To: design team
Subject: kick-off, standard-size digital waterproof servo

Builders of radio-controlled boats and aircraft keep buying ordinary standard-size servos from us, then sending them back drowned or with stripped gears. We need a digital waterproof hobby servo that replaces the one already in the model. It sells online under our own brand, 60,000 a year, at about 25 US dollars. The complete servo therefore has to land at about 9 dollars.

**Output at 6 V**
- 1.33 N m at stall and 0.14 s per 60 degrees unloaded.
- 180 degrees of commanded travel.
- Hold 0.44 N m (22 N on a 20 mm arm) for as long as the user asks.

**Supply and signal**
- 4.8 to 6 V and ordinary servo pulses, both from the receiver.
- No more than 3 A at stall.
- Universal three-pin servo plug, 2.54 mm pitch, reaching a receiver 250 mm away.

**Fit**
- Drops into a 42 x 21 mm opening, with at most 30 mm below the mounting plate. It may be tilted in.
- Fixing pattern 49.5 x 10 mm, for 4.3 mm mounts.
- Output spline with 25 teeth, 5.9 mm across, tapped M3, so that customers' existing horns fit. Include one horn for push rods.
- At most 70 g with its lead.

**Survival**
- Spray in daily use, and half an hour under 1 m of fresh water.
- A 1 m drop in its retail box, as parcel carriers will test it for us.
- Users will stall it against jammed rudders. It must not run past its travel and wreck itself.

Returns cost us more than the part, so it should also come apart with ordinary hand tools for inspection. Processes and suppliers are open.

The designer's answer:

**Getting 272:1 through a 21 mm opening**

I start at the output. 0.14 s per 60 degrees is 429 deg/s, or 71 rpm, unloaded, and the stall torque is 1.33 N m. The price points to a brushed iron-core motor. One 16 mm across fits the width, runs 22,000 rpm free and stalls at 7.7 mN m on 6 V. A reduction of 272 gives 22,000 / 272 = 81 rpm, or 485 deg/s. With 95% a mesh over four meshes, the motor needs 1.33 / (272 x 0.81) = 6.0 mN m.

Three stages would save a gear. But the last stage carries the load, so I give it module 0.5, and with 11 teeth driving 33 the wheel is already 17.1 mm across. That leaves it at 3:1. The other two stages would have to give 9.5:1 each, and even a 9-tooth pinion of module 0.3 would need an 86-tooth wheel, 25.8 mm across, which is wider than the opening. Four stages do it: 49/9, 49/12, 49/12 and 33/11.

I fold them between two pins and the output shaft. The motor stands under a deck at one end, and the output is at the other. The first and third gears share the centre pin. The end pin would land 0.45 mm from the motor's axis, so it can't run down to the deck. It stands on a moulded tower over the motor pinion instead, and the second wheel is shaped like a hat to cover that tower.

Under the output shaft sits the potentiometer, turning one to one. Driving it through a gear of its own would free the space, but would put another mesh's play into the reading. The control board lies below it, beside the motor. The case comes to 40.2 x 20.2 mm at its widest below the tabs, and their underside is 26.7 mm above the base.

**The case**

An aluminium case would hold the gear centres better and carry off heat. The case weighs about 15 g in glass-filled nylon; the same volume in aluminium weighs 15 x 2.7 / 1.36 = 30 g, which takes the servo from about 60 g to 75 g. It would also need machining. At 60,000 a year three mouldings in PA6-GF30 win on mass and cost. They part at 6 and 26.4 mm, have 0.5 degrees of draft, and are held by four long screws from below.

The price of moulding is the gear centres. I hold the seats of pins and bearings in position zones of 0.10 and 0.12 mm and give the meshes room: the pinions are shifted out less than their wheels are shifted in, and the teeth are thinned. The output mesh has 0.10 mm of backlash, so its flanks bind only when the centres close by 0.10 / (2 tan 20) = 0.14 mm. I estimate 0.08 at worst, and the pinion's phosphate coat uses up another 0.01.

**Teeth, shaft and stops**

Working back from stall, the third gear carries 0.47 N m, the second 0.12 and the first 0.03. The third wheel's roots see about 370 MPa. Brass yields near 310, so this wheel is 42CrMo4 steel, as are the three pinions on the pins. The first and second wheels are lightly loaded and stay brass.

The output gear, shaft and spline are one piece of free-cutting brass. Steel would have harder flanks, but this piece is turned, milled, hobbed, broached and tapped, and its spline stands in the spray. Brass cuts faster and doesn't rust. Its roots see about 230 MPa at stall.

The pinions are pressed into their wheels, because a hob that cut a pinion next to its wheel would run into the wheel.

The shaft runs in two 6 x 10 x 2.5 ball bearings, 13.8 mm apart, with the gear between them. At stall a 20 mm arm pulls 66 N, 8.6 mm above the upper bearing, and the teeth push 172 N. The upper bearing takes 66 x (1 + 8.6 / 13.8) + 172 x 0.53 = 198 N at most, against 220 N static. The shaft slides into the inner rings, so no press force passes the balls.

A 2.5 mm hardened pin in the gear meets two buttressed ribs in the top cover at 93 degrees each way, just past the commanded 90. At stall that is 1.33 / 0.0056 = 237 N.

An acetal coupler, pressed into the shaft's lower end, grips the potentiometer's blade with two sprung jaws, so the reading has no lost motion.

**Keeping water out**

There are eight ways in: two seams, the shaft, four screws and the lead. Each seam gets a 0.7 mm nitrile cord in a gland 0.95 wide and 0.5 high, which is 29% squeeze. The shaft has a 6 x 1 ring at 17%, enough for a slow swing, with a PTFE washer between it and the balls. Each screw has a small ring under its head, and a moulded rubber grommet grips the three cores one by one.

**Wiring, assembly and service**

The board carries a microcontroller and a transistor bridge. The firmware limits the winding to 2.6 A and cuts back when the winding or the board gets hot. The lead is soldered to the board, and board and grommet both ride on the bottom cover, so the lead between them stays still when the cover is closed. Five wires go on to the motor and the potentiometer, looped so that the cover can stand 15 mm off while they are soldered.

Bearing and bush go into the middle case first, then motor and potentiometer from below. The pins are stood up, and all gears but the motor's pinion drop in from above. The top cover finds two dowels. The bottom cover closes last, and the four screws go in from below. Taking them out opens both ends for inspection. The horn and its screw are packed loose: the user picks the angle, and no arm can lever on the gears in the post.

**Check against the brief**

- Torque and speed: to be tested. At 2.6 A the motor gives 2.6 x 7.7 / 3.2 = 6.3 mN m against the 6.0 needed; 485 deg/s, before friction, against 429. The torque margin is only about 4%, before the drag of the shaft's ring and the weaker magnets of a warm motor. If it falls short cold, the current limit must rise, within the brief's 3 A. A winding 65 K warmer draws only about 2.6 A from 6 V, so if it falls short warm, the motor must give more torque per ampere.
- Travel of 180 degrees: met, 90 commanded each way, with hard stops at 93. That the stop ribs bear the 237 N of a stall isn't shown: their bending has to be worked out for moist nylon, and they must be thicker if it is too much.
- Holding 0.44 N m: to be tested. If friction works against the motor, as in the stall sum, the winding takes 0.83 A, or 1.3 W. At about 50 K/W that is a 65 K rise.
- 3 A at stall: I estimate up to 2.5 A; to be tested.
- Supply and pulses: to be tested with the firmware on real boards.
- Plug and reach: met, with about 290 mm of lead outside the grommet.
- Opening and depth: met, 40.2 x 20.2 and 26.7 mm. The grommet stands 5.8 mm out, so the lead end goes in first, tilted.
- Fixing pattern, spline and thread: met, 49.5 x 10 mm with 4.3 mm holes, 25 teeth 5.9 mm across, and M3.
- Supplied horn and stalls: missed at the inner holes, by the upper bearing's rating. The horn's holes lie closer in than 20 mm. A stall puts about 220 N on the upper bearing through the outermost, at 16.5 mm, which is all of its rating, and about 380 N through the innermost, at 7.5 mm, well past it. The rating marks the first lasting dents, not breakage: where a slow swing may feel a little rough, a ball bearing can take about twice as much, here 440 N. Customers' own horns may be linked as close in, so a stall test at 7.5 mm has to show whether the upper bearing must be larger. A larger one can't simply take its place: it goes in from below, past stop ribs that begin 5.3 mm from the shaft's axis, so the stops would have to be laid out anew. The model still has the 6 x 10 x 2.5 bearing there.
- Mass: met. My tally of the pieces comes to about 60 g with the lead, so I specify 60 g, against the 70 allowed. The 60 has to be confirmed by weighing.
- Spray, immersion and the 1 m drop: to be tested. The case and horn screws are still blackened steel, which rusts in spray; they must become stainless.
- Inspection with hand tools: met, four screws.
- Landed cost: not costed. Before release it has to be added up from suppliers' quotes for 60,000 a year and held against the 9 dollars. The moulded case, brushed motor and free-cutting brass serve it.

The trade-offs I accept, except the second, which stays open:

- The output has about 1.2 degrees of play, 0.7 of it from the last mesh. That is the price of gears that don't bind on moulded centres.
- Hard stalls will bed in the brass flanks, and the steel third stage is then close to first yield at its flanks. Wear and root fatigue over repeated stalls have to be worked out and tested; if the play keeps growing or a root cracks, the gear at fault must be of a stronger metal or have a wider face. For the output gear, whose spline stands in the spray, that metal must be stainless.
- With every error at its limit at once, the two middle meshes only just clear at the tips, and the first still drives but gets louder.
- The skirts outside the seam rings are only 0.45 mm thick.
- There is no brake. Without power, only friction holds the rudder.

design.py (build123d, millimetres) builds the pieces and their assembly, and ends with product, the parts list, where each made piece names the folder of its shop programs. Its other words: bodies: what moves as one, the first standing still; joins: how the copies of a body hold; joints: a tree, each at 0 in the pose drawn; flexible: thin and springy; couples: gears, screws, belts and cables; cables: drawn only; order: each copy with the way it comes from, and how far; show: about six seconds of the product at work; beside: lies by the product; part_of: the larger machine; yearly: how many are made in a year; spec: the ratings, loads, sizes and flows of such a product; drives: what moves each axis; tools: tool points with their payload; tolerances: datums, sizes and fits that matter, by piece. Part 1 of 2:

FILE: design.py
"""Digital waterproof hobby servo, standard size: 1.33 N m and 0.14 s / 60 degrees at 6 V."""
import math
from functools import cache

from build123d import *


# ---- Case. Its three mouldings share one origin: the middle of the underside, +x toward the lead.
CASE_L, CASE_W, CASE_R = 40.2, 20.2, 1.2  # at the upper seam; the draft makes it 40 x 20 at half height
DRAFT = 0.5
LOWER_SEAM, UPPER_SEAM, LEDGE, CROWN, BOSS_STEP, BOSS_TOP = 6, 26.4, 34.8, 37.8, 38.5, 38.7
CROWN_FOOT_L, CROWN_FOOT_W = 39, 18.8
CROWN_FROM, CROWN_TO, CROWN_W, CROWN_R = -16.3, 18.9, 17.4, 0.2
BOSS_D, BOSS_STEP_D = 11.5, 10.5
BOSS_RIBS, BOSS_RIB_W, BOSS_RIB_REACH = 6, 1.1, 8.4
LABEL_X, LABEL_L, LABEL_W, LABEL_DEPTH = -6.6, 12, 16, 0.3
DIMPLE_D, DIMPLE_DEPTH, PIP_D = 3, 0.3, 1
TABS_L, TAB_W, TAB_Z, TAB_T, TAB_R = 54.2, 18.6, 26.7, 2.4, 1.5
MOUNT_X, MOUNT_Y, MOUNT_D, MOUNT_MOUTH = 49.5, 10, 4.3, 2.7  # the hole pattern of a standard-size servo
GUSSET_W, GUSSET_H, GUSSET_REACH = 1.2, 1.2, 26.8
RELIEF, RELIEF_H, RELIEF_R = 5, 1.6, 2  # corners that take the screw heads
BEVEL_W, BEVEL_H, BLEND = 0.6, 1.5, 0.15
WALL, FLOOR, RIB, PLAY = 1.3, 1.2, 1, 0.1  # PLAY: a side, where a moulding takes another part
DECK_UNDER, DECK_TOP, EAVES, ROOF = 20.7, 21.9, 33.8, 36.4
SCREW_X, SCREW_Y, SCREW_D, SCREW_L = 17.25, 7.25, 1.6, 32
SCREW_HOLE, SCREW_PILOT, SCREW_POST = 1.7, 1.3, 3.8
SCREW_HEAD, SCREW_POINT = (3, 1.3), 1.3  # diameter and height of the pan head
SCREW_FLANGE = (4.2, 0.4)  # a case screw's washer head bears on 7.7 mm2 round its ring: 20 MPa at 150 N
PEG_X, PEG_Y, PEG_D, PEG_H = 3.6, 7.9, 1.4, 2  # two dowels of the middle case locate the top cover
PEG_FIT = 0.04  # their sockets are hexagons, whose flats give this much

# ---- Seals. The upper ring lies in a groove of the middle case; the lower one round the bottom cover's lip, under a skirt.
CASE_CORD, RING_GAP, SKIRT = 0.7, 0.5, 0.45  # 29% squeeze, 81% fill, between two flat lands
LIP_INSET, LIP_T, LIP_H, LIP_LEAD, LIP_NOTCH = WALL + PLAY, 0.8, 1.2, 0.15, 6.5
SHAFT_CORD, SHAFT_GROOVE_D, SHAFT_GROOVE_H, SHAFT_HOLE = 1, 7.65, 1.2, 6.2  # greased, swings at 0.02 m/s: 17% squeeze, 79% fill
BACKUP = (6.1, 8.8, 0.2)  # bore, outside and thickness of the washer that keeps the shaft ring off the balls
SCREW_CORD, SCREW_RING_D, SCREW_RING_H = 0.5, 2.8, 0.38  # 24% squeeze

# ---- Gear train, greased: (module, teeth, profile shift). 49/9 x 49/12 x 49/12 x 33/11 = 272.
# At stall the tooth roots see 230 MPa in the brass output gear, and 370 MPa in the steel third wheel.
# The pinions are shifted out less than their wheels are shifted in, which gives flanks and tips room on moulded centres.
PRESSURE_ANGLE, SHIFT, BACKLASH = 20, 0.4, 0.015  # a gear is thinned by BACKLASH; with pins and journals the output has 1.2 deg
MOTOR_PINION, FIRST_WHEEL = (0.3, 9, 0.35), (0.3, 49, -0.5)
FIRST_PINION, SECOND_WHEEL = (0.3, 12, 0.35), (0.3, 49, -SHIFT)
SECOND_PINION, THIRD_WHEEL = FIRST_PINION, SECOND_WHEEL
THIRD_PINION, OUTPUT_WHEEL = (0.5, 11, 0.3), (0.5, 33, -SHIFT)
ROOT_ROUND = 0.2  # of a module: the height of the round that the hob leaves at the root
TOPPED = {MOTOR_PINION: 0.01}  # turned under size, so that the tips keep a land
THINNED = dict.fromkeys((FIRST_WHEEL, FIRST_PINION, SECOND_WHEEL, SECOND_PINION, THIRD_WHEEL), 0.035)  # in place of BACKLASH, so that the fine stages run free on moulded centres
THINNED[THIRD_PINION] = 0.05  # with its lesser shift the output mesh has 0.1 of backlash, and the brass teeth stay full


def centres(pinion, wheel):
    return pinion[0] * (pinion[1] + wheel[1]) / 2


def tip_d(gear):
    module, teeth, shift = gear
    return module * (teeth + 2 + 2 * shift) - TOPPED.get(gear, 0)


def thinning(gear):
    return THINNED.get(gear, BACKLASH)


OUTPUT_X = 10
CENTRE_X = OUTPUT_X - centres(THIRD_PINION, OUTPUT_WHEEL)
END_X = CENTRE_X - centres(FIRST_PINION, SECOND_WHEEL)
MOTOR_X = CENTRE_X - centres(MOTOR_PINION, FIRST_WHEEL)
GEAR_ROOM, THRUST_GAP, END_FLOAT = 0.2, 0.05, 0.1  # wherever the gears float to, their faces stay GEAR_ROOM apart
FIRST_Z, FIRST_FACE = 23.4, 1.1
SECOND_Z, SECOND_FACE = 24.9, 1.3
HAT_D, HAT_BORE, HAT_H, HAT_TOP = 9.6, 8, 5.6, 1.7  # the second wheel covers the pin tower
THIRD_Z, THIRD_FACE = 32, 2
OUTPUT_Z, OUTPUT_FACE = 26.6, 5
MOTOR_PINION_Z, MOTOR_PINION_FACE = 22.5, 2.4
SMALL_HUB, LARGE_HUB, PRESS, HUB_PROUD = 3, 4.5, 0.04, 0.05  # a pinion's spigot is PRESS over its wheel's bore
PIN_BORE, PIN_D, CENTRE_PIN_L, END_PIN_L = 2, 1.99, 14.7, 9.3
BUSH_D, BUSH_L, BUSH_BOSS, BUSH_PROUD = 3, 2, 5.4, 0.2
TOWER_D, TOWER_WINDOW, TOWER_SOCKET = 7.1, 25.9, 26.7
LEAD_IN, EDGE = 0.2, 0.1
FIRST_FOOT = FIRST_Z - HUB_PROUD
THIRD_FOOT = OUTPUT_Z
FIRST_TOP = THIRD_FOOT - THRUST_GAP
SECOND_FOOT = SECOND_Z + HAT_H - HAT_TOP - HUB_PROUD
GEARS_TOP = THIRD_Z + THIRD_FACE + HUB_PROUD
TOWER_TOP = SECOND_FOOT - THRUST_GAP
LOWER_BUSH_Z = FIRST_FOOT - THRUST_GAP - BUSH_L
UPPER_BUSH_Z = GEARS_TOP + END_FLOAT

# ---- Output shaft: the 25T servo spline, a 5.9 mm V serration, with an M3 thread.
SPLINE_TEETH, SPLINE_D, SPLINE_ROOT, SPLINE_LAND = 25, 5.9, 5.3, 0.15  # SPLINE_LAND: of a pitch, at crest and root
SPLINE_FROM, SPLINE_TOP, SPLINE_CHAMFER, SPLINE_RELIEF = 39.3, 42.6, 0.45, 0.4
HORN_THREAD, HORN_THREAD_L, HORN_DRILL, HORN_DRILL_L = 3, 5.5, 2.5, 7
# Two MR106 (bore, outside, width; 220 N static) stand 13.8 apart, one each side of the gear.
# Stalled on a 20 mm arm, the upper one takes 200 N at most and the lower one 120 N.
BEARING, UPPER_BEARING_Z, LOWER_BEARING_Z = (6, 10, 2.5), 34.3, 20.5
SEAT_FIT, BUSH_FIT, PIN_FIT = 0.02, 0.04, 0.02  # interference of the outer rings, the bushes and the stop pin
CENTRE_ZONE, SEAT_ZONE = 0.1, 0.12  # position tolerances of the moulded seats of the gears' axes
PILOT_ZONE, PILOT_BAND = 0.11, (-0.07, 0.005)  # position and size of the motor's pilot, a push fit that sets the first mesh
JOURNAL_D = BEARING[0] - 0.01  # slides into the inner rings, so that no press force passes the balls
SHOULDER_D, RING_SHOULDER_D, HOUSING_D, RING_RELIEF = 6.6, 9, 12.2, 0.2  # each shoulder touches one ring only
RECESS_R, RECESS_W, RECESS_DEPTH, HOLLOW_D, HOLLOW_DEPTH = 4.7, 2.5, 1.4, 3.5, 12  # lighten the gear and its shaft
STOP_D, STOP_L, STOP_R, STOP_SUNK, STOP_RIB = 2.5, 6, 5.6, 3.6, 1.6
BUTTRESS_L, BUTTRESS_T, BUTTRESS_Y = 2.8, 1.4, 6.3  # behind each stop rib
TRAVEL, STOP_ANGLE = 90, 93  # commanded travel and hard stop, each way from neutral
LOWER_SHOULDER_Z, UPPER_SHOULDER_Z = LOWER_BEARING_Z + BEARING[2], UPPER_BEARING_Z - END_FLOAT
BACKUP_Z = UPPER_BEARING_Z + BEARING[2]
SHAFT_GROOVE_Z = BACKUP_Z + BACKUP[2]

# ---- Coupler: pressed into an oval socket of the shaft. Its two jaws spring onto the potentiometer's blade, so it has no play.
SOCKET_L, SOCKET_W, SOCKET_DEPTH, COUPLER_FIT = 4.4, 3.8, 6, 0.08
COUPLER_HEAD, JAW_L, JAW_T, JAW_GAP = 1.5, 4.3, 0.8, 1.7
JAW_PAD, JAW_GRIP = 0.9, 0.15  # the pads stand JAW_GRIP closer than the blade is thick: 2 N a jaw

# ---- Motor, potentiometer and board.
MOTOR_D, MOTOR_CAN, MOTOR_CAP_D, MOTOR_CAP = 16, 14, 14.4, 2.4
MOTOR_BOSS, MOTOR_BOSS_H, MOTOR_SHAFT, MOTOR_SHAFT_L = 5, 1, 1.5, 4.3
MOTOR_SCREW, MOTOR_SCREW_L, MOTOR_SCREW_Y, MOTOR_TAG_Y, MOTOR_TAG_L = 1.6, 3, 5.5, 5.5, 2
POT_D, POT_H, POT_SHAFT, POT_BLADE, POT_BLADE_L, POT_SHAFT_L = 13, 4.5, 3, 1.5, 3.8, 4.4
POT_Z, POT_FIT, POT_SEAT_H = 19.6, 0.1, 2
POT_EAR_X, POT_EAR_T, POT_SCREW_L, POT_LUG_L = -8.7, 0.7, 5, 1.6
BOARD_Z, BOARD_T, BOARD_FROM, BOARD_TO, BOARD_W, BOARD_CORNER = 8.8, 1, -1.3, 18.3, 16.6, 3.8
BOARD_SEATS, BOARD_SEAT_GRIP, PARTITION_GAP = (1, 14), 0.6, 8.4
PAD_PITCH, LEAD_PAD_X, POT_PAD_X, MOTOR_PAD_X, MOTOR_PAD_Y = 2, 7.8, 16.9, 1.6, 6.6
LEAD_DRILL, WIRE_DRILL = 0.8, 0.7
MOTOR_WIRE, MOTOR_LOOP_R, POT_WIRE, LOOP_Y, LOOP_DROP = 1, 3, 0.7, -7.4, 1.2  # the loops let cover and board stand 15 mm off the case
POST_X, POST_Y, POST_D, POST_BORE, CUSHION_T, CUSHION_GAP = 7.5, 5, 4, 2, 2, 1.4

# ---- Lead, grommet and plug.
LEAD_Z, CORE_D = 4.8, 1.3
CORE_HOLE, CORE_WEB = 1.2, 0.4  # the grommet grips each core and the web between them
FLANGE_W, FLANGE_H, FLANGE_T = 6.4, 4.4, 1.4
NOSE_ROOT, NOSE_TIP, NOSE_L, GROMMET_R = (5.8, 3.8), (4.8, 2.5), 4.4, 0.4
NOTCH_W, NOTCH_Z, GROMMET_SQUEEZE, INNER_FLANGE_T = 5.2, 3.4, 0.15, 0.9
COIL_X, COIL_Y, COIL_R, COIL_TURNS = 82, -17, 10, 3.5  # the rest of the 300 mm lead lies coiled
PLUG_L, PLUG_W, PLUG_T, PLUG_PITCH, CONTACT, CONTACT_L = 14, 7.9, 2.6, 2.54, 1.7, 11  # universal (JR) servo plug

# ---- Cross horn, supplied loose with its screw.
HORN_H, HORN_T, HORN_HUB, HORN_REACH, HORN_TIP_R, HORN_ROOT_W = 6, 2.6, 9, 19.6, 2.2, 9
HORN_HOLES, HORN_HOLE_D = (7.5, 10.5, 13.5, 16.5), 1.4
HORN_SOCKET, HORN_GRIP = 3.2, 0.03  # the socket is HORN_GRIP tight on the spline's flanks
HORN_WELL_D, HORN_WELL, HORN_SCREW_L = 6, 1.7, 6
HORN_RING, HORN_RING_DEPTH, HORN_RIBS, HORN_RIB_W = (7.2, 8.8), 0.8, 8, 0.4
HORN_AT, HORN_SCREW_AT = (80, 16.4, 0), (COIL_X, COIL_Y)

SLOPE = math.tan(math.radians(DRAFT))
BOTTOM = (Align.CENTER, Align.CENTER, Align.MIN)
TOP = (Align.CENTER, Align.CENTER, Align.MAX)
CORNERS = [(sx * SCREW_X, sy * SCREW_Y) for sx in (-1, 1) for sy in (-1, 1)]
PIN_PLACES = [(CENTRE_X, 0), (END_X, 0)]
MOTOR_SCREWS = [(MOTOR_X, side * MOTOR_SCREW_Y) for side in (-1, 1)]
PEGS = [(PEG_X, side * PEG_Y) for side in (-1, 1)]
POSTS = [(POST_X, side * POST_Y) for side in (-1, 1)]
END_WALL = CASE_L / 2 - SLOPE * (UPPER_SEAM - LOWER_SEAM)  # x of the cable end at the lower seam
PLUG_AT = (COIL_X - COIL_R - 3, COIL_Y - COIL_R, PLUG_T / 2)


def level(z):
    return Plane.XY.offset(z)


def rim(z, inset=0):
    """Length, width and corner radius of the case at height z, or of a line inset from it, which rounds the screws."""
    inset_all = inset + SLOPE * abs(z - UPPER_SEAM)
    width = CASE_W - 2 * inset_all
    return CASE_L - 2 * inset_all, width, width / 2 - SCREW_Y if inset else CASE_R


def teeth(gear):
    """The section of an involute gear, with a tooth on +x."""
    module, count, shift = gear
    alpha, pitch = math.radians(PRESSURE_ANGLE), module * count / 2
    base, root, tip = pitch * math.cos(alpha), pitch + module * (shift - 1.25), tip_d(gear) / 2
    thickness = module * (math.pi / 2 + 2 * shift * math.tan(alpha)) - thinning(gear)

    def half_angle(radius):
        roll = math.acos(min(base / radius, 1))
        return thickness / (2 * pitch) + math.tan(alpha) - alpha - math.tan(roll) + roll

    def point(radius, turn):
        return radius * math.cos(turn), radius * math.sin(turn)

    foot = root + ROOT_ROUND * module
    radii = [foot, max(base, (foot + tip) / 2), tip]
    step, edges = 2 * math.pi / count, []
    for middle in (k * step for k in range(count)):
        rising, falling = ([point(r, middle + side * half_angle(r)) for r in radii] for side in (-1, 1))
        next_foot = point(foot, middle + step - half_angle(foot))
        for arc in (rising, (rising[-1], point(tip, middle), falling[-1]), falling[::-1], (falling[0], point(root, middle + step / 2), next_foot)):
            edges.append(Edge.make_three_point_arc(*arc))
    return Face(Wire(edges))


def spline_corners(tight=0):
    """The outline of the 25T spline, with a groove on +x."""
    root, crest, land = (SPLINE_ROOT - tight) / 2, (SPLINE_D - tight) / 2, SPLINE_LAND / 2
    return [Vector(radius, 0).rotate(Axis.Z, (k + part) * 360 / SPLINE_TEETH) for k in range(SPLINE_TEETH)
            for radius, part in ((root, -land), (root, land), (crest, 0.5 - land), (crest, 0.5 + land))]


def drafted(radius, height):
    """A cored hole that narrows from its mouth at z = 0 to that radius."""
    return Solid.make_cone(radius + SLOPE * height, radius, height)


# ---------------------------------------------------------------- case

@cache
def cover_posts():
    """The top cover's screw posts and dowel bosses, hollowed where the gears pass."""
    with BuildPart() as posts:
        with BuildSketch(level(ROOF)):
            with GridLocations(2 * SCREW_X + RIB, 2 * SCREW_Y + RIB, 2, 2):
                RectangleRounded(SCREW_POST + RIB, SCREW_POST + RIB, SCREW_POST / 2)
            with Locations(*PEGS):
                RectangleRounded(PEG_D + 2 * RIB, PEG_D + 1.5 * RIB, RIB / 2)
        extrude(amount=UPPER_SEAM - ROOF, taper=DRAFT)
        for x, gear, top in ((OUTPUT_X, OUTPUT_WHEEL, OUTPUT_Z + OUTPUT_FACE), (CENTRE_X, THIRD_WHEEL, THIRD_Z + THIRD_FACE)):
            with Locations((x, 0, UPPER_SEAM)):
                add(drafted(tip_d(gear) / 2 + GEAR_ROOM, top + END_FLOAT + GEAR_ROOM + EDGE - UPPER_SEAM), mode=Mode.SUBTRACT)
    return posts.part


@cache
def cover_room():
    """The hollow of the top cover."""
    stop_face = OUTPUT_X + STOP_R * math.cos(math.radians(STOP_ANGLE)) - STOP_D / 2
    hanging = UPPER_BUSH_Z + BUSH_PROUD
    with BuildPart() as room:
        with BuildSketch(level(UPPER_SEAM)):
            RectangleRounded(*rim(UPPER_SEAM, WALL))
        with BuildSketch(level(EAVES)):
            RectangleRounded(*rim(EAVES, WALL))
        with BuildSketch(level(ROOF)):
            with Locations(((CROWN_FROM + CROWN_TO) / 2, 0)):
                RectangleRounded(CROWN_TO - CROWN_FROM - WALL, CROWN_W - 2 * RIB, CASE_R)
        loft(ruled=True)
        add(cover_posts(), mode=Mode.SUBTRACT)
        # bearing housing and pin bosses, tied to each other and to the walls
        with BuildSketch(level(hanging)):
            with Locations((OUTPUT_X, 0)):
                Circle(HOUSING_D / 2)
            with Locations(*PIN_PLACES):
                Circle(BUSH_BOSS / 2)
                Rectangle(RIB, CASE_W)
            Rectangle(CASE_L, RIB)
        extrude(amount=ROOF - hanging, mode=Mode.SUBTRACT)
        # two buttressed ribs end the stop pin's half-round track
        with BuildSketch(level(ROOF)):
            with Locations((stop_face - STOP_RIB / 2, 0)):
                Rectangle(STOP_RIB, CASE_W)
            with Locations(*[(stop_face - (STOP_RIB + BUTTRESS_L) / 2, side * BUTTRESS_Y) for side in (-1, 1)]):
                Rectangle(STOP_RIB + BUTTRESS_L, BUTTRESS_T)
            with Locations((OUTPUT_X, 0)):
                Circle(BEARING[1] / 2 + GEAR_ROOM + EDGE, mode=Mode.SUBTRACT)
            with Locations((CENTRE_X, 0)):
                Circle(tip_d(THIRD_WHEEL) / 2 + GEAR_ROOM + EDGE, mode=Mode.SUBTRACT)
        extrude(amount=OUTPUT_Z + OUTPUT_FACE + END_FLOAT + GEAR_ROOM - ROOF, taper=DRAFT, mode=Mode.SUBTRACT)
        # bearing seat, then the rooms of the back-up washer and the shaft ring
        seat = (BEARING[1] - SEAT_FIT) / 2
        with Locations((OUTPUT_X, 0, hanging)):
            Cylinder(seat, BACKUP_Z - hanging, align=BOTTOM)
            Cone(seat + LEAD_IN, seat, LEAD_IN, align=BOTTOM)
        with Locations((OUTPUT_X, 0, BACKUP_Z)):
            Cylinder(RING_SHOULDER_D / 2, BACKUP[2] + EDGE, align=BOTTOM)
        with Locations((OUTPUT_X, 0, SHAFT_GROOVE_Z)):
            Cylinder(SHAFT_GROOVE_D / 2, SHAFT_GROOVE_H, align=BOTTOM)
            Cone(SHAFT_GROOVE_D / 2 + LEAD_IN, SHAFT_GROOVE_D / 2, EDGE + LEAD_IN, align=BOTTOM)
            Cylinder(SHAFT_HOLE / 2, BOSS_TOP - SHAFT_GROOVE_Z, align=BOTTOM)
        with Locations(*[(x, y, hanging) for x, y in PIN_PLACES]):
            Cylinder(BUSH_D / 2, BUSH_L - BUSH_PROUD, align=BOTTOM)
            Cone(BUSH_D / 2 + LEAD_IN, BUSH_D / 2, LEAD_IN, align=BOTTOM)
        # pilot holes of the screws, and the dowels' sockets
        depth = LEDGE - UPPER_SEAM
        with Locations(*[(x, y, UPPER_SEAM) for x, y in CORNERS]):
            add(drafted(SCREW_PILOT / 2 - SLOPE * depth / 2, depth))
            Cone(SCREW_HOLE / 2, SCREW_PILOT / 2, RIB, align=BOTTOM)
        with Locations(*[(x, y, UPPER_SEAM) for x, y in PEGS]):
            add(drafted(PEG_D / 2 - LEAD_IN, depth))
        with BuildSketch(level(UPPER_SEAM)):
            with Locations(*PEGS):
                RegularPolygon((PEG_D - PEG_FIT) / 2, 6, major_radius=False)
        extrude(amount=PEG_H + RIB / 2)
    return room.part


def make_top_cover():
    tab_top, label_floor = TAB_Z + TAB_T, CROWN - LABEL_DEPTH
    with BuildPart() as cover:
        with BuildSketch(level(LEDGE)):
            RectangleRounded(CROWN_FOOT_L, CROWN_FOOT_W, CROWN_R)
        with BuildSketch(level(CROWN)):
            with Locations(((CROWN_FROM + CROWN_TO) / 2, 0)):
                RectangleRounded(CROWN_TO - CROWN_FROM, CROWN_W, CROWN_R)
        loft(ruled=True)
        with BuildSketch(level(UPPER_SEAM)):
            RectangleRounded(*rim(UPPER_SEAM))
        extrude(amount=LEDGE - UPPER_SEAM, taper=DRAFT)
        fillet(cover.faces().filter_by(Plane.XY).filter_by_position(Axis.Z, LEDGE, LEDGE).sort_by(SortBy.AREA)[-1].outer_wire().edges(), BLEND)
        # mounting tabs with open holes, and their gussets
        with BuildSketch(level(TAB_Z)) as tabs:
            RectangleRounded(TABS_L, TAB_W, TAB_R)
            with GridLocations(MOUNT_X, MOUNT_Y, 2, 2):
                Circle(MOUNT_D / 2, mode=Mode.SUBTRACT)
            with GridLocations(TABS_L, MOUNT_Y, 2, 2):
                Rectangle(TABS_L - MOUNT_X, MOUNT_MOUTH, mode=Mode.SUBTRACT)
            fillet([v for v in tabs.vertices() if abs(v.X) > TABS_L / 2 - EDGE and abs(v.Y) < TAB_W / 2 - TAB_R - EDGE], CROWN_R)
        slab = extrude(amount=TAB_T, mode=Mode.PRIVATE)
        add(slab.solid().fillet(BLEND, slab.edges().group_by(Axis.Z)[-1]))
        with BuildSketch(Plane.XZ):
            Polygon((-GUSSET_REACH, tab_top), (GUSSET_REACH, tab_top), (CASE_L / 2 - EDGE, tab_top + GUSSET_H), (EDGE - CASE_L / 2, tab_top + GUSSET_H), align=None)
        extrude(amount=GUSSET_W / 2, both=True)
        # shaft boss in two steps, with six ribs
        with Locations((OUTPUT_X, 0, CROWN)):
            Cylinder(BOSS_D / 2, BOSS_STEP - CROWN, align=BOTTOM)
            Cylinder(BOSS_STEP_D / 2, BOSS_TOP - CROWN, align=BOTTOM)
        fillet(cover.edges().group_by(Axis.Z)[-1], BLEND)
        for k in range(BOSS_RIBS):
            with BuildSketch(Plane(Location((OUTPUT_X, 0), k * 360 / BOSS_RIBS) * Plane.XZ.location)):
                Polygon((BOSS_D / 2 - EDGE, CROWN), (BOSS_RIB_REACH, CROWN), (BOSS_D / 2 - EDGE, BOSS_STEP), align=None)
            extrude(amount=BOSS_RIB_W / 2, both=True)
        # label recess, and the dimple with its pip
        with BuildSketch(level(CROWN)):
            with Locations((LABEL_X, 0)):
                RectangleRounded(LABEL_L, LABEL_W, CROWN_R)
        extrude(amount=-LABEL_DEPTH, mode=Mode.SUBTRACT)
        with Locations((LABEL_X, 0, label_floor - DIMPLE_DEPTH)):
            Cone(PIP_D / 2 + LEAD_IN, DIMPLE_D / 2, DIMPLE_DEPTH, align=BOTTOM, mode=Mode.SUBTRACT)
            Cone(PIP_D / 2, PIP_D / 2 - EDGE, DIMPLE_DEPTH - EDGE, align=BOTTOM)
        add(cover_room(), mode=Mode.SUBTRACT)
    return cover.part


@cache
def pin_tower():
    """Carries the end pin above the motor pinion. It is hollowed from top to foot, so that the first wheel drops straight past it."""
    with BuildPart() as tower:
        with BuildSketch(level(DECK_TOP)):
            with Locations((MOTOR_X, 0)):
                Circle(TOWER_D / 2)
            with Locations((CENTRE_X, 0)):
                Circle(tip_d(FIRST_WHEEL) / 2 + PLAY, mode=Mode.SUBTRACT)
        extrude(amount=TOWER_TOP - DECK_TOP, taper=DRAFT)
    return tower.part


@cache
def pinion_room():
    """The motor's pilot in the deck, which runs on up into the tower."""
    height, pilot = TOWER_WINDOW - DECK_UNDER, MOTOR_BOSS / 2 + 0.02
    with BuildPart() as room:
        with Locations((MOTOR_X, 0, DECK_UNDER)):
            Cone(pilot, pilot - SLOPE * height, height, align=BOTTOM)
    return room.part


def make_middle_case():
    board_top, housing_top = BOARD_Z + BOARD_T, LOWER_SHOULDER_Z - BUSH_PROUD
    seat, bush_boss_top = (BEARING[1] - SEAT_FIT) / 2, LOWER_BUSH_Z + BUSH_L - BUSH_PROUD
    with BuildPart() as case:
        with BuildSketch(level(UPPER_SEAM)):
            RectangleRounded(*rim(UPPER_SEAM))
        extrude(amount=LOWER_SEAM - UPPER_SEAM, taper=DRAFT)
        # groove of the upper ring, and the gear bay
        with BuildSketch(level(UPPER_SEAM)):
            RectangleRounded(*rim(UPPER_SEAM, SKIRT))
            RectangleRounded(*rim(UPPER_SEAM, LIP_INSET), mode=Mode.SUBTRACT)
        extrude(amount=-RING_GAP, mode=Mode.SUBTRACT)
        with BuildSketch(level(UPPER_SEAM)):
            RectangleRounded(*rim(UPPER_SEAM, LIP_INSET + LIP_T))
            with GridLocations(2 * SCREW_X + RIB, 2 * SCREW_Y + RIB, 2, 2):
                RectangleRounded(SCREW_POST + RIB, SCREW_POST + RIB, SCREW_POST / 2, mode=Mode.SUBTRACT)
            with Locations(*PEGS):
                Circle(PEG_D / 2 + 3 * EDGE, mode=Mode.SUBTRACT)
        extrude(amount=DECK_TOP - UPPER_SEAM, taper=DRAFT, mode=Mode.SUBTRACT)
        # dowels
        with Locations(*[(x, y, UPPER_SEAM) for x, y in PEGS]):
            Cylinder(PEG_D / 2, PEG_H, align=BOTTOM)
        chamfer(case.edges().group_by(Axis.Z)[-1], LEAD_IN + EDGE)
        # motor bay and the rebate of the lower ring
        with BuildSketch(level(LOWER_SEAM)):
            RectangleRounded(*rim(LOWER_SEAM, WALL))
        extrude(amount=DECK_UNDER - LOWER_SEAM, taper=DRAFT, mode=Mode.SUBTRACT)
        with BuildSketch(level(LOWER_SEAM)):
            RectangleRounded(*rim(LOWER_SEAM, SKIRT))
        extrude(amount=RING_GAP, mode=Mode.SUBTRACT)
        # on the deck: the lower bearing's housing, tied to the walls and to the centre pin's boss; the tower
        with BuildSketch(level(DECK_TOP)):
            with Locations((OUTPUT_X, 0)):
                Circle(HOUSING_D / 2)
                Rectangle(RIB, CASE_W - 2 * WALL)
            with Locations((CENTRE_X, 0)):
                Rectangle(CASE_L / 2 - WALL - CENTRE_X, RIB, align=(Align.MIN, Align.CENTER))
        extrude(amount=housing_top - DECK_TOP)
        with Locations((CENTRE_X, 0, DECK_TOP)):
            Cylinder(BUSH_BOSS / 2, bush_boss_top - DECK_TOP, align=BOTTOM)
        with Locations((CENTRE_X, 0, bush_boss_top)):
            Cylinder(BUSH_D / 2, BUSH_L - BUSH_PROUD, align=TOP, mode=Mode.SUBTRACT)
            Cone(BUSH_D / 2, BUSH_D / 2 + LEAD_IN, LEAD_IN, align=TOP, mode=Mode.SUBTRACT)
        add(pin_tower())
        add(pinion_room(), mode=Mode.SUBTRACT)
        with Locations((END_X, 0, TOWER_TOP)):
            Cylinder(PIN_BORE / 2, TOWER_TOP - TOWER_SOCKET, align=TOP, mode=Mode.SUBTRACT)
        # under the deck: the potentiometer's seat and screw post
        with Locations((OUTPUT_X, 0, DECK_UNDER)):
            Cone((POT_D + POT_FIT) / 2 + RIB, (POT_D + POT_FIT) / 2 + RIB + EDGE, DECK_UNDER - POT_Z + POT_SEAT_H, align=TOP)
        with Locations((OUTPUT_X + POT_EAR_X, 0, DECK_UNDER)):
            height = DECK_UNDER - POT_Z + POT_H
            Cone(SCREW_POST / 2, SCREW_POST / 2 + SLOPE * height, height, align=TOP)
        with Locations((OUTPUT_X, 0, POT_Z - POT_SEAT_H)):
            Cylinder((POT_D + POT_FIT) / 2, POT_SEAT_H, align=BOTTOM, mode=Mode.SUBTRACT)
            Cone((POT_D + POT_FIT) / 2 + LEAD_IN, (POT_D + POT_FIT) / 2, LEAD_IN, align=BOTTOM, mode=Mode.SUBTRACT)
        with Locations((OUTPUT_X + POT_EAR_X, 0, POT_Z - POT_H)):
            add(drafted(SCREW_PILOT / 2, POT_SCREW_L - POT_EAR_T + 0.6), mode=Mode.SUBTRACT)
        # the lower bearing's seat, in the plane of the deck
        with Locations((OUTPUT_X, 0, housing_top)):
            Cylinder(seat, housing_top - LOWER_BEARING_Z, align=TOP, mode=Mode.SUBTRACT)
            Cone(seat, seat + LEAD_IN, LEAD_IN, align=TOP, mode=Mode.SUBTRACT)
            Cylinder(RING_SHOULDER_D / 2, housing_top - POT_Z, align=TOP, mode=Mode.SUBTRACT)
        # ribs that cradle the motor and guide the board in, and four seats for the board
        side = rim(BOARD_Z)[1] / 2 - WALL / 2
        with BuildSketch(level(DECK_UNDER)):
            with Locations(*[(BOARD_FROM - 2 * PLAY - RIB / 2, way * (side + PARTITION_GAP / 2) / 2) for way in (-1, 1)]):
                Rectangle(RIB + EDGE, side - PARTITION_GAP / 2)
        extrude(amount=BOARD_Z - RIB - DECK_UNDER, taper=DRAFT)
        with BuildSketch(Plane.XZ):
            with Locations((BOARD_FROM - PLAY, BOARD_Z - RIB)):
                Polygon((-RIB / 2 - PLAY, 0), (0, 0), (0, RIB), align=None)
        extrude(amount=BOARD_W / 2 + PLAY, both=True, mode=Mode.SUBTRACT)
        with BuildSketch(level(DECK_UNDER)):
            inner = BOARD_W / 2 - BOARD_SEAT_GRIP - EDGE
            with Locations(*[(x, way * (side + inner) / 2) for x in BOARD_SEATS for way in (-1, 1)]):
                Rectangle(RIB + EDGE, side - inner)
        extrude(amount=board_top - DECK_UNDER, taper=DRAFT)
        # screw holes through the deck
        with Locations(*[(x, y, DECK_UNDER) for x, y in CORNERS]):
            add(drafted(SCREW_HOLE / 2, UPPER_SEAM - DECK_UNDER), mode=Mode.SUBTRACT)
        with Locations(*[(x, y, DECK_UNDER) for x, y in MOTOR_SCREWS]):
            Cylinder(MOTOR_SCREW / 2 + EDGE, DECK_TOP - DECK_UNDER, align=BOTTOM, mode=Mode.SUBTRACT)
    return case.part


def make_bottom_cover():
    lip_top, post_top = LOWER_SEAM + LIP_H, BOARD_Z - CUSHION_GAP
    length, width, _ = rim(BEVEL_H)
    with BuildPart() as cover:
        for z, inset in ((0, BEVEL_W), (BEVEL_H, 0), (LOWER_SEAM, 0)):
            with BuildSketch(level(z)):
                RectangleRounded(rim(z)[0] - 2 * inset, rim(z)[1] - 2 * inset, CASE_R)
        loft(ruled=True)
        with BuildSketch():
            with GridLocations(length, width, 2, 2):
                RectangleRounded(2 * RELIEF, 2 * RELIEF, RELIEF_R)
        extrude(amount=RELIEF_H, taper=3, mode=Mode.SUBTRACT)
        # lip, and the tray in two depths: its floor steps up over the corner reliefs
        with BuildSketch(level(LOWER_SEAM)):
            RectangleRounded(*rim(LOWER_SEAM, LIP_INSET))
        extrude(amount=LIP_H)
        chamfer(cover.edges().group_by(Axis.Z)[-1], LIP_LEAD)
        with BuildSketch(level(lip_top)):
            RectangleRounded(*rim(LOWER_SEAM, LIP_INSET + LIP_T))
            with GridLocations(2 * SCREW_X + RIB, 2 * SCREW_Y + RIB, 2, 2):
                RectangleRounded(SCREW_POST + RIB, SCREW_POST + RIB, SCREW_POST / 2, mode=Mode.SUBTRACT)
        extrude(amount=RELIEF_H + RIB - lip_top, taper=DRAFT, mode=Mode.SUBTRACT)
        with BuildSketch(level(RELIEF_H + RIB)):
            RectangleRounded(*rim(LOWER_SEAM, LIP_INSET + LIP_T + EDGE))
            with GridLocations(length, width, 2, 2):
                RectangleRounded(2 * (RELIEF + RIB), 2 * (RELIEF + RIB), RELIEF_R + RIB, mode=Mode.SUBTRACT)
        extrude(amount=FLOOR - RELIEF_H - RIB, mode=Mode.SUBTRACT)
        # the lip is lower where the screws thin it, and under the motor's can
        with BuildSketch(level(lip_top)):
            with Locations(*CORNERS):
                Rectangle(SCREW_POST + 2 * PLAY, SCREW_POST + 2 * PLAY)
        extrude(amount=CASE_CORD - LIP_H, mode=Mode.SUBTRACT)
        with BuildSketch(level(lip_top)):
            with Locations((MOTOR_X, 0)):
                Rectangle(LIP_NOTCH, CASE_W)
                Rectangle(CASE_W, LIP_NOTCH)
        extrude(amount=RING_GAP - LIP_H, mode=Mode.SUBTRACT)
        # hollow posts that carry the board's cushions
        with Locations(*[(x, y, FLOOR) for x, y in POSTS]):
            height = post_top - FLOOR
            Cone(POST_D / 2 + SLOPE * height, POST_D / 2, height, align=BOTTOM)
            Cone(POST_BORE / 2, POST_BORE / 2 + SLOPE * height, height, align=BOTTOM, mode=Mode.SUBTRACT)
        # screw holes, each with a recess for its ring, and the grommet's notch
        with Locations(*[(x, y, RELIEF_H) for x, y in CORNERS]):
            add(drafted(SCREW_HOLE / 2, LOWER_SEAM + CASE_CORD - RELIEF_H), mode=Mode.SUBTRACT)
            Cylinder(SCREW_RING_D / 2, SCREW_RING_H, align=BOTTOM, mode=Mode.SUBTRACT)
        with BuildSketch(Plane.YZ.offset(CASE_L / 2)):
            with Locations((0, NOTCH_Z)):
                RectangleRounded(NOTCH_W, LOWER_SEAM, GROMMET_R, align=(Align.CENTER, Align.MIN))
        extrude(amount=-SCREW_POST, mode=Mode.SUBTRACT)
    return cover.part


def lead_passage():
    """The section of the flat lead's way through the grommet."""
    with BuildSketch() as passage:
        with GridLocations(CORE_D, 0, 3, 1):
            Circle(CORE_HOLE / 2)
        Rectangle(2 * CORE_D, CORE_WEB)
    return passage.sketch


def make_grommet():
    """Its origin is where the lead passes the outside of the end wall."""
    wall, neck_w = LIP_INSET + LIP_T, NOTCH_W + 2 * GROMMET_SQUEEZE
    neck_foot = NOTCH_Z - GROMMET_SQUEEZE - LEAD_Z
    with BuildPart() as grommet:
        with BuildSketch(Plane.YZ):
            RectangleRounded(FLANGE_W, FLANGE_H, GROMMET_R)
        extrude(amount=FLANGE_T)
        fillet(grommet.edges().group_by(Axis.X)[-1], LEAD_IN)
        for x, size in ((FLANGE_T, NOSE_ROOT), (FLANGE_T + NOSE_L, NOSE_TIP)):
            with BuildSketch(Plane.YZ.offset(x)):
                RectangleRounded(*size, GROMMET_R)
        loft(ruled=True)
        # the neck fills the notch up to the seam, and behind the ring it continues the lip
        for start, end, top in ((0, LIP_INSET, LOWER_SEAM + EDGE), (LIP_INSET, wall, LOWER_SEAM + LIP_H)):
            with BuildSketch(Plane.YZ.offset(-start)):
                with Locations((0, neck_foot)):
                    RectangleRounded(neck_w, top - LEAD_Z - neck_foot, LEAD_IN, align=(Align.CENTER, Align.MIN))
            extrude(amount=start - end)
        with BuildSketch(Plane.YZ.offset(-wall)):
            RectangleRounded(FLANGE_W, FLANGE_H, GROMMET_R)
        extrude(amount=-INNER_FLANGE_T)
        with BuildSketch(Plane.YZ):
            add(lead_passage())
        extrude(amount=FLANGE_T + NOSE_L, both=True, mode=Mode.SUBTRACT)
    return grommet.part


def make_cushion():
    """Foam, adhesive on both faces, that carries the board and presses it onto its seats."""
    with BuildPart() as cushion:
        Cylinder(POST_D / 2, CUSHION_T, align=BOTTOM)
    return cushion.part


# ---------------------------------------------------------------- gear train

def bored(diameter, length):
    """A through bore from z = 0, chamfered at both mouths."""
    radius = diameter / 2
    with BuildPart() as bore:
        with BuildSketch(Plane.XZ):
            Polygon((0, 0), (radius + EDGE, 0), (radius, EDGE), (radius, length - EDGE), (radius + EDGE, length), (0, length), align=None)
        revolve(axis=Axis.Z)
    return bore.part


def plain_gear(gear, face, bore):
    with BuildPart() as wheel:
        extrude(teeth(gear), amount=face)
        add(bored(bore, face), mode=Mode.SUBTRACT)
    return wheel.part


def spigot_pinion(gear, face, hub, hub_length):
    """A pinion on top of the spigot that is pressed into its wheel."""
    with BuildPart() as pinion:
        Cylinder((hub + PRESS) / 2, hub_length, align=BOTTOM)
        chamfer(pinion.edges().sort_by(Axis.Z)[0], EDGE)
        extrude(level(hub_length) * teeth(gear), amount=face)
        add(bored(PIN_BORE, hub_length + face), mode=Mode.SUBTRACT)
    return pinion.part


# gear, face width, spigot diameter, spigot length
FIRST_PINION_SIZES = FIRST_PINION, FIRST_TOP - FIRST_Z - FIRST_FACE, SMALL_HUB, FIRST_FACE + HUB_PROUD
SECOND_PINION_SIZES = SECOND_PINION, GEARS_TOP - SECOND_Z - HAT_H, SMALL_HUB, HAT_TOP + HUB_PROUD
THIRD_PINION_SIZES = THIRD_PINION, THIRD_Z - THIRD_FOOT, LARGE_HUB, THIRD_FACE + HUB_PROUD
MOTOR_PINION_BORE = MOTOR_SHAFT - 0.02


def make_motor_pinion():
    return plain_gear(MOTOR_PINION, MOTOR_PINION_FACE, MOTOR_PINION_BORE)


def make_first_wheel():
    return plain_gear(FIRST_WHEEL, FIRST_FACE, SMALL_HUB)


def make_first_pinion():
    return spigot_pinion(*FIRST_PINION_SIZES)


def make_second_wheel():
    with BuildPart() as wheel:
        extrude(teeth(SECOND_WHEEL), amount=SECOND_FACE)
        Cylinder(HAT_D / 2, HAT_H, align=BOTTOM)
        chamfer(wheel.edges().sort_by(Axis.Z)[-1], LEAD_IN)
        Cylinder(HAT_BORE / 2, HAT_H - HAT_TOP, align=BOTTOM, mode=Mode.SUBTRACT)
        with Locations((0, 0, HAT_H - HAT_TOP)):
            add(bored(SMALL_HUB, HAT_TOP), mode=Mode.SUBTRACT)
    return wheel.part


def make_second_pinion():
    return spigot_pinion(*SECOND_PINION_SIZES)


def make_third_wheel():
    return plain_gear(THIRD_WHEEL, THIRD_FACE, LARGE_HUB)


def make_third_pinion():
    return spigot_pinion(*THIRD_PINION_SIZES)


def make_output_gear():
    """Gear, shaft and spline in one; z = 0 is the lower end of the shaft."""
    lower, foot, upper, spline_from, top = (z - LOWER_BEARING_Z for z in (LOWER_SHOULDER_Z, OUTPUT_Z, UPPER_SHOULDER_Z, SPLINE_FROM, SPLINE_TOP))
    with BuildPart() as gear:
        Cylinder(JOURNAL_D / 2, spline_from - SPLINE_RELIEF, align=BOTTOM)
        chamfer(gear.edges().filter_by(GeomType.CIRCLE), LEAD_IN)
        with Locations((0, 0, lower)):
            Cylinder(SHOULDER_D / 2, upper - lower, align=BOTTOM)
        extrude(level(foot) * teeth(OUTPUT_WHEEL), amount=OUTPUT_FACE)
        # the spline, above the relief in which its broach ends
        with Locations((0, 0, spline_from)):
            Cylinder(SPLINE_ROOT / 2, SPLINE_RELIEF, align=TOP)
        with BuildSketch(level(spline_from)):
            Polygon(*spline_corners(), align=None)
        extrude(amount=top - spline_from)
        with BuildSketch(Plane.XZ):
            crest = SPLINE_D / 2 - SPLINE_CHAMFER
            Polygon((crest, top), (crest + 1, top - 1), (crest + 1, top), align=None)
        revolve(axis=Axis.Z, mode=Mode.SUBTRACT)
        with Locations((0, 0, top)):
            Cylinder(HORN_THREAD / 2, HORN_THREAD_L, align=TOP, mode=Mode.SUBTRACT)
            Cylinder(HORN_DRILL / 2, HORN_DRILL_L, align=TOP, mode=Mode.SUBTRACT)
        # socket of the coupler, lightening, and the hole for the stop pin
        with BuildSketch():
            SlotOverall(SOCKET_L, SOCKET_W)
        extrude(amount=SOCKET_DEPTH, mode=Mode.SUBTRACT)
        Cylinder(HOLLOW_D / 2, HOLLOW_DEPTH, align=BOTTOM, mode=Mode.SUBTRACT)
        with BuildSketch(level(foot)):
            Circle(RECESS_R + RECESS_W / 2)
            Circle(RECESS_R - RECESS_W / 2, mode=Mode.SUBTRACT)
        extrude(amount=RECESS_DEPTH, mode=Mode.SUBTRACT)
        with Locations((STOP_R, 0, foot)):
            Cylinder((STOP_D - PIN_FIT) / 2, OUTPUT_FACE, align=BOTTOM, mode=Mode.SUBTRACT)
    return gear.part

def make_coupler():
    """z = 0 is the root of the jaws, which hang clear of the socket's walls."""
    pad, gap = (POT_BLADE - JAW_GRIP) / 2, JAW_GAP / 2
    side = [(gap, 0), (gap, JAW_PAD + LEAD_IN - JAW_L), (pad, JAW_PAD - JAW_L), (pad, 2 * LEAD_IN - JAW_L), (pad + LEAD_IN, -JAW_L)]
    with BuildPart() as coupler:
        with BuildSketch():
            SlotOverall(SOCKET_L + COUPLER_FIT, SOCKET_W + COUPLER_FIT)
        extrude(amount=COUPLER_HEAD)
        chamfer(coupler.edges().group_by(Axis.Z)[-1], LEAD_IN)
        with BuildSketch():
            SlotOverall(SOCKET_L - 2 * PLAY, JAW_GAP + 2 * JAW_T)
        extrude(amount=-JAW_L)
        with BuildSketch(Plane.YZ):
            Polygon(*side[::-1], *[(-y, z) for y, z in side], align=None)
        extrude(amount=SOCKET_L, both=True, mode=Mode.SUBTRACT)
    return coupler.part


def gear_pin(length):
    with BuildPart() as pin:
        Cylinder(PIN_D / 2, length, align=BOTTOM)
        chamfer(pin.edges().filter_by(GeomType.CIRCLE), LEAD_IN)
    return pin.part


def make_centre_pin():
    return gear_pin(CENTRE_PIN_L)


def make_end_pin():
    return gear_pin(END_PIN_L)


def make_pin_bush():
    """Its outside is knurled to bite into the plastic."""
    with BuildPart() as bush:
        Cylinder((BUSH_D + BUSH_FIT) / 2, BUSH_L, align=BOTTOM)
        chamfer(bush.edges().filter_by(GeomType.CIRCLE), EDGE)
        add(bored(PIN_BORE, BUSH_L), mode=Mode.SUBTRACT)
    return bush.part


# ---------------------------------------------------------------- board and horn

def board_corners():
    half = BOARD_W / 2
    return [(BOARD_FROM, -half), (BOARD_TO - BOARD_CORNER, -half), (BOARD_TO, BOARD_CORNER - half),
            (BOARD_TO, half - BOARD_CORNER), (BOARD_TO - BOARD_CORNER, half), (BOARD_FROM, half)]


LEAD_PADS = [(LEAD_PAD_X, k * PAD_PITCH) for k in (-1, 0, 1)]  # ground, supply, signal
POT_PADS = [(POT_PAD_X, k * PAD_PITCH) for k in (-1, 0, 1)]  # 3.3 V, wiper, ground
MOTOR_PADS = [(MOTOR_PAD_X, side * MOTOR_PAD_Y) for side in (1, -1)]


def make_control_board():
    with BuildPart() as board:
        with BuildSketch():
            Polygon(*board_corners(), align=None)
            with Locations(*LEAD_PADS, *MOTOR_PADS):
                Circle(LEAD_DRILL / 2, mode=Mode.SUBTRACT)
            with Locations(*POT_PADS):
                Circle(WIRE_DRILL / 2, mode=Mode.SUBTRACT)
        extrude(amount=BOARD_T)
    return board.part


def make_cross_horn():
    tip = HORN_REACH - HORN_TIP_R
    with BuildPart() as horn:
        with BuildSketch(level(HORN_H - HORN_T)) as cross:
            with PolarLocations(0, 4):
                Polygon((0, -HORN_ROOT_W / 2 - 0.5), (tip, -HORN_TIP_R), (tip, HORN_TIP_R), (0, HORN_ROOT_W / 2 + 0.5), align=None)
            fillet([v for v in cross.vertices() if math.hypot(v.X, v.Y) < tip / 2], HORN_TIP_R)
            with PolarLocations(tip, 4):
                Circle(HORN_TIP_R)
            for radius in HORN_HOLES:
                with PolarLocations(radius, 4):
                    Circle(HORN_HOLE_D / 2, mode=Mode.SUBTRACT)
        extrude(amount=HORN_T)
        Cone(HORN_HUB / 2, HORN_HUB / 2 + 2 * SLOPE * (HORN_H - HORN_T), HORN_H - HORN_T, align=BOTTOM)
        with BuildSketch():  # socket of the 25T spline, a push fit
            Polygon(*spline_corners(HORN_GRIP), align=None)
        extrude(amount=HORN_SOCKET, mode=Mode.SUBTRACT)
        Cone(SPLINE_D / 2 + LEAD_IN, SPLINE_D / 2 - 2 * LEAD_IN, 3 * LEAD_IN, align=BOTTOM, mode=Mode.SUBTRACT)
        with Locations((0, 0, HORN_H)):
            Cylinder(HORN_WELL_D / 2, HORN_WELL, align=TOP, mode=Mode.SUBTRACT)
            Cylinder(HORN_THREAD / 2 + EDGE, HORN_H, align=TOP, mode=Mode.SUBTRACT)
        with BuildSketch(level(HORN_H)):
            Circle(HORN_RING[1] / 2)
            Circle(HORN_RING[0] / 2, mode=Mode.SUBTRACT)
            with PolarLocations(HORN_RING[0] / 2, HORN_RIBS):
                Rectangle(HORN_RING[0] / 2, HORN_RIB_W, mode=Mode.SUBTRACT)
        extrude(amount=-HORN_RING_DEPTH, mode=Mode.SUBTRACT)
    return horn.part


# ---------------------------------------------------------------- bought parts

def make_motor():
    """z = 0 is the front of the can."""
    rear = -MOTOR_CAN - MOTOR_CAP
    with BuildPart() as motor:
        Cylinder(MOTOR_D / 2, MOTOR_CAN, align=TOP)
        fillet(motor.edges().sort_by(Axis.Z)[-1], 0.6)
        Cylinder(MOTOR_CAP_D / 2, -rear, align=TOP)
        Cylinder(MOTOR_BOSS / 2, MOTOR_BOSS_H, align=BOTTOM)
        with Locations((0, 0, rear)):
            Cylinder(MOTOR_BOSS / 2, MOTOR_BOSS_H, align=TOP)
        with Locations((0, MOTOR_TAG_Y, rear), (0, -MOTOR_TAG_Y, rear)):
            Box(0.3, 1.6, MOTOR_TAG_L, align=TOP)
        with Locations((0, 0, MOTOR_BOSS_H)):
            Cylinder(MOTOR_SHAFT / 2 + 0.02, MOTOR_BOSS_H + MOTOR_CAN, align=TOP, mode=Mode.SUBTRACT)
        with Locations((0, MOTOR_SCREW_Y, 0), (0, -MOTOR_SCREW_Y, 0)):
            Cylinder(MOTOR_SCREW / 2, MOTOR_SCREW_L, align=TOP, mode=Mode.SUBTRACT)
    return motor.part


def make_motor_shaft():
    with BuildPart() as shaft:
        with Locations((0, 0, MOTOR_SHAFT_L)):
            Cylinder(MOTOR_SHAFT / 2, MOTOR_SHAFT_L + MOTOR_CAN - THRUST_GAP, align=TOP)
        chamfer(shaft.edges().sort_by(Axis.Z)[-1], EDGE)
    return shaft.part


def make_potentiometer():
    """z = 0 is the face that seats under the lower bearing's housing."""
    with BuildPart() as pot:
        Cylinder(POT_D / 2, POT_H, align=TOP)
        chamfer(pot.edges().sort_by(Axis.Z)[-1], 0.3)
        with BuildSketch(level(-POT_H)):
            with Locations((POT_EAR_X + SCREW_POST / 2, 0)):
                SlotCenterToCenter(SCREW_POST, SCREW_POST)
            with Locations((POT_EAR_X, 0)):
                Circle(SCREW_HOLE / 2, mode=Mode.SUBTRACT)
        extrude(amount=-POT_EAR_T)
        with Locations(*[(0, y, -POT_H) for _, y in POT_PADS]):
            Box(0.3, 1.2, POT_LUG_L, align=TOP)
        Cylinder(POT_SHAFT / 2 + 0.02, POT_H - 1, align=TOP, mode=Mode.SUBTRACT)
    return pot.part


def make_potentiometer_shaft():
    with BuildPart() as shaft:
        with Locations((0, 0, POT_SHAFT_L)):
            Cylinder(POT_SHAFT / 2, POT_SHAFT_L + POT_H - 1 - THRUST_GAP, align=TOP)
        with Locations(*[(0, side * (POT_BLADE + POT_SHAFT) / 2, POT_SHAFT_L) for side in (-1, 1)]):
            Box(POT_SHAFT, POT_SHAFT, POT_BLADE_L, align=TOP, mode=Mode.SUBTRACT)
        chamfer(shaft.edges().group_by(Axis.Z)[-1].filter_by(GeomType.LINE), LEAD_IN)
    return shaft.part


def inner_ring(bore, outside, width):
    with BuildPart() as ring:
        Cylinder(bore / 2 + (outside - bore) / 8, width, align=BOTTOM)
        add(bored(bore, width), mode=Mode.SUBTRACT)
    return ring.part


def outer_ring(bore, outside, width):
    section = (outside - bore) / 8
    with BuildPart() as ring:
        Cylinder(outside / 2, width, align=BOTTOM)
        chamfer(ring.edges().filter_by(GeomType.CIRCLE), EDGE)
        Cylinder(bore / 2 + section + 0.03, width, align=BOTTOM, mode=Mode.SUBTRACT)
        with Locations((0, 0, 0), (0, 0, width)):
            Cylinder(outside / 2 - section, 2 * RING_RELIEF, mode=Mode.SUBTRACT)
    return ring.part


def make_upper_inner_ring():
    return inner_ring(*BEARING)


def make_upper_outer_ring():
    return outer_ring(*BEARING)


def make_lower_inner_ring():
    return inner_ring(*BEARING)


def make_lower_outer_ring():
    return outer_ring(*BEARING)


def make_backup_washer():
    bore, outside, thickness = BACKUP
    with BuildPart() as washer:
        Cylinder(outside / 2, thickness, align=BOTTOM)
        Cylinder(bore / 2, thickness, align=BOTTOM, mode=Mode.SUBTRACT)
    return washer.part


def make_stop_pin():
    with BuildPart() as pin:
        Cylinder(STOP_D / 2, STOP_L, align=BOTTOM)
        chamfer(pin.edges().filter_by(GeomType.CIRCLE), LEAD_IN)
    return pin.part


def case_ring(seam):
    """An O-ring as it lies stretched round the inner wall of its gland at that seam."""
    with BuildPart() as ring:
        with BuildSketch(mode=Mode.PRIVATE) as way:
            RectangleRounded(*rim(seam, LIP_INSET - CASE_CORD / 2 - 0.02))
        path = way.wire()
        with BuildSketch(Plane(path @ 0, z_dir=path % 0)):
            Circle(CASE_CORD / 2)
        sweep(path=path)
    return ring.part


def make_upper_case_ring():
    return case_ring(UPPER_SEAM)


def make_lower_case_ring():
    return case_ring(LOWER_SEAM)


def o_ring(bore, cord):
    with BuildPart() as ring:
        Torus((bore + cord) / 2, cord / 2)
    return ring.part


def make_shaft_ring():
    return o_ring(BEARING[0], SHAFT_CORD)


def make_screw_ring():
    return o_ring(SCREW_D, SCREW_CORD)


def pan_screw(d, length, head_d, head_h, point):
    """A cross-recessed pan head screw; z = 0 is the face that bears."""
    with BuildPart() as screw:
        Cylinder(head_d / 2, head_h, align=BOTTOM)
        fillet(screw.edges().sort_by(Axis.Z)[-1], head_h / 2)
        with Locations((0, 0, head_h)):
            for angle in (0, 90):
                Box(head_d * 0.55, head_d * 0.13, head_h * 0.6, rotation=(0, 0, angle), align=TOP, mode=Mode.SUBTRACT)
        Cylinder(d / 2, length - point, align=TOP)
        with Locations((0, 0, -length)):
            Cone(max(d / 2 - point, d / 10), d / 2, point, align=BOTTOM)
    return screw.part


def make_case_screw():
    with BuildPart() as screw:
        add(pan_screw(SCREW_D, SCREW_L, *SCREW_HEAD, SCREW_POINT))
        Cylinder(SCREW_FLANGE[0] / 2, SCREW_FLANGE[1], align=BOTTOM)
    return screw.part


def make_potentiometer_screw():
    return pan_screw(SCREW_D, POT_SCREW_L, *SCREW_HEAD, SCREW_POINT)


def make_motor_screw():
    return pan_screw(MOTOR_SCREW, MOTOR_SCREW_L, 3.2, 1.3, 0.2)


def make_horn_screw():
    return pan_screw(HORN_THREAD, HORN_SCREW_L, 5.6, 2.4, 0.35)


def make_plug_housing():
    """The lead enters at x = 0; the receiver's 0.64 mm square pins enter at -x."""
    with BuildPart() as housing:
        Box(PLUG_L, PLUG_W, PLUG_T, align=(Align.MAX, Align.CENTER, Align.CENTER))
        chamfer(housing.edges().filter_by(Axis.X).group_by(Axis.Z)[0], 0.5)  # keys it in the receiver
        with GridLocations(0, PLUG_PITCH, 1, 3):
            Box(PLUG_L - 1, CONTACT, CONTACT, align=(Align.MAX, Align.CENTER, Align.CENTER), mode=Mode.SUBTRACT)
            Box(2 * PLUG_L, 1, 1, mode=Mode.SUBTRACT)
            with Locations((-PLUG_L / 2, 0, PLUG_T / 2)):
                Box(3, 1.4, 1, mode=Mode.SUBTRACT)  # latch windows
    return housing.part


def make_plug_contact():
    with BuildPart() as contact:
        Box(CONTACT_L, CONTACT, CONTACT, align=(Align.MIN, Align.CENTER, Align.CENTER))
        Box(CONTACT_L / 2, 0.64, 0.64, align=(Align.MIN, Align.CENTER, Align.CENTER), mode=Mode.SUBTRACT)
    return contact.part


# ---------------------------------------------------------------- wiring

def bend(start, heading, toward, radius):
    """Points and directions of a quarter turn."""
    start, heading, toward = Vector(start), Vector(heading), Vector(toward)
    way = []
    for k in range(5):
        turn = k * math.pi / 8
        at = start + heading * (radius * math.sin(turn)) + toward * (radius * (1 - math.cos(turn)))
        along = heading * math.cos(turn) + toward * math.sin(turn)
        way.append((at, along))
    return way


def coil(x, y, top, radius, turns, pitch):
    """Points and directions of a helix about (x, y) that starts toward +x and winds down clockwise."""
    angles = [k * math.pi / 4 for k in range(round(8 * turns) + 1)]
    return [((x + radius * math.sin(a), y + radius * math.cos(a), top - pitch * a / math.tau),
             (math.cos(a), -math.sin(a), -pitch / (math.tau * radius))) for a in angles]


def cable(d, finish, way):
    return {"d": d, "finish": finish, "through": [["frame", [round(v, 3) for v in Vector(at)], [round(v, 3) for v in Vector(along).normalized()]] for at, along in way]}


def lead_core(k, finish):
    """Core k (-1, 0, 1) of the flat lead: from its pad through the grommet and the coil to its contact in the plug."""
    y, rise = k * CORE_D, BOARD_Z - LEAD_Z
    nose, coil_top = END_WALL + FLANGE_T + NOSE_L, CORE_D * (COIL_TURNS + 0.5)
    way = bend((LEAD_PAD_X, k * PAD_PITCH, BOARD_Z), (0, 0, -1), (1, 0, 0), rise)
    way += [((x, y, LEAD_Z), (1, 0, 0)) for x in (END_WALL - 3, END_WALL, nose)]
    way += [((33, y + 0.5, LEAD_Z), (1, -0.05, 0)), ((46, y - 1.3, LEAD_Z), (1, -0.15, 0)), ((57, y - 3.9, LEAD_Z), (1, -0.2, 0))]
    way += [((PLUG_AT[0], y + COIL_Y + COIL_R + 1.2, coil_top), (1, -0.15, 0))]
    way += coil(COIL_X, COIL_Y, coil_top, COIL_R + y, COIL_TURNS, CORE_D)
    way += [((PLUG_AT[0] + 6, PLUG_AT[1] - y, CORE_D / 2), (-1, 0, 0))]
    way += [((x, PLUG_AT[1] - k * PLUG_PITCH, PLUG_AT[2]), (-1, 0, 0)) for x in (PLUG_AT[0], PLUG_AT[0] - PLUG_L + 1 + CONTACT_L)]
    return cable(CORE_D, finish, way)


def motor_wire(side, finish):
    """From the motor's tag through one rising loop in the bottom cover, and up to its pad."""
    z, loop_x = DECK_UNDER - MOTOR_CAN - MOTOR_CAP - 0.8 * MOTOR_TAG_L, MOTOR_PAD_X - MOTOR_LOOP_R
    way = [((MOTOR_X, MOTOR_TAG_Y, z), (1, 0, 0))] + coil(loop_x, MOTOR_PAD_Y - MOTOR_LOOP_R, z, MOTOR_LOOP_R, 1, -MOTOR_WIRE)[:-1]
    way += bend((loop_x, MOTOR_PAD_Y, z + MOTOR_WIRE), (1, 0, 0), (0, 0, 1), MOTOR_LOOP_R) + [((MOTOR_PAD_X, MOTOR_PAD_Y, BOARD_Z), (0, 0, 1))]
    return cable(MOTOR_WIRE, finish, [[(x, side * y, up) for x, y, up in pair] for pair in way])


def potentiometer_wire(k, finish):
    z = POT_Z - POT_H - 0.7 * POT_LUG_L
    y, drop = k * PAD_PITCH, z - LOOP_DROP - BOARD_Z - BOARD_T
    radius = (y - LOOP_Y + k * POT_WIRE) / 2
    way = coil(OUTPUT_X, y - radius, z, radius, 1, LOOP_DROP)
    return cable(POT_WIRE, finish, way + bend((POT_PAD_X - drop, y, z - LOOP_DROP), (1, 0, 0), (0, 0, -1), drop))


HALF_TOOTH = 180 / FIRST_PINION[1]  # turns a gap of the first pinion toward the second wheel
FLIP = (180, 0, 0)

if __name__ == "__main__":
    case_screw, screw_ring, motor_screw = make_case_screw(), make_screw_ring(), make_motor_screw()
    pin_bush, cushion, plug_contact = make_pin_bush(), make_cushion(), make_plug_contact()
    assembly = Compound(children=[
        Location() * make_middle_case(),  # Middle case-1
        Location() * make_top_cover(),  # Top cover-1
        Location() * make_bottom_cover(),  # Bottom cover-1
        *[Location((x, y, RELIEF_H), FLIP) * case_screw for x, y in CORNERS],  # Case screw
        *[Location((x, y, RELIEF_H + SCREW_RING_H / 2)) * screw_ring for x, y in CORNERS],  # Screw ring
        Location((0, 0, UPPER_SEAM - RING_GAP / 2)) * make_upper_case_ring(),  # Upper case ring-1
        Location((0, 0, LOWER_SEAM + RING_GAP / 2)) * make_lower_case_ring(),  # Lower case ring-1
        Location((OUTPUT_X, 0, SHAFT_GROOVE_Z + SHAFT_CORD / 2)) * make_shaft_ring(),  # Shaft ring-1
        Location((OUTPUT_X, 0, BACKUP_Z)) * make_backup_washer(),  # Backup washer-1
        Location((END_WALL, 0, LEAD_Z)) * make_grommet(),  # Grommet-1
        Location((MOTOR_X, 0, DECK_UNDER)) * make_motor(),  # Motor-1
        Location((MOTOR_X, 0, DECK_UNDER)) * make_motor_shaft(),  # Motor shaft-1
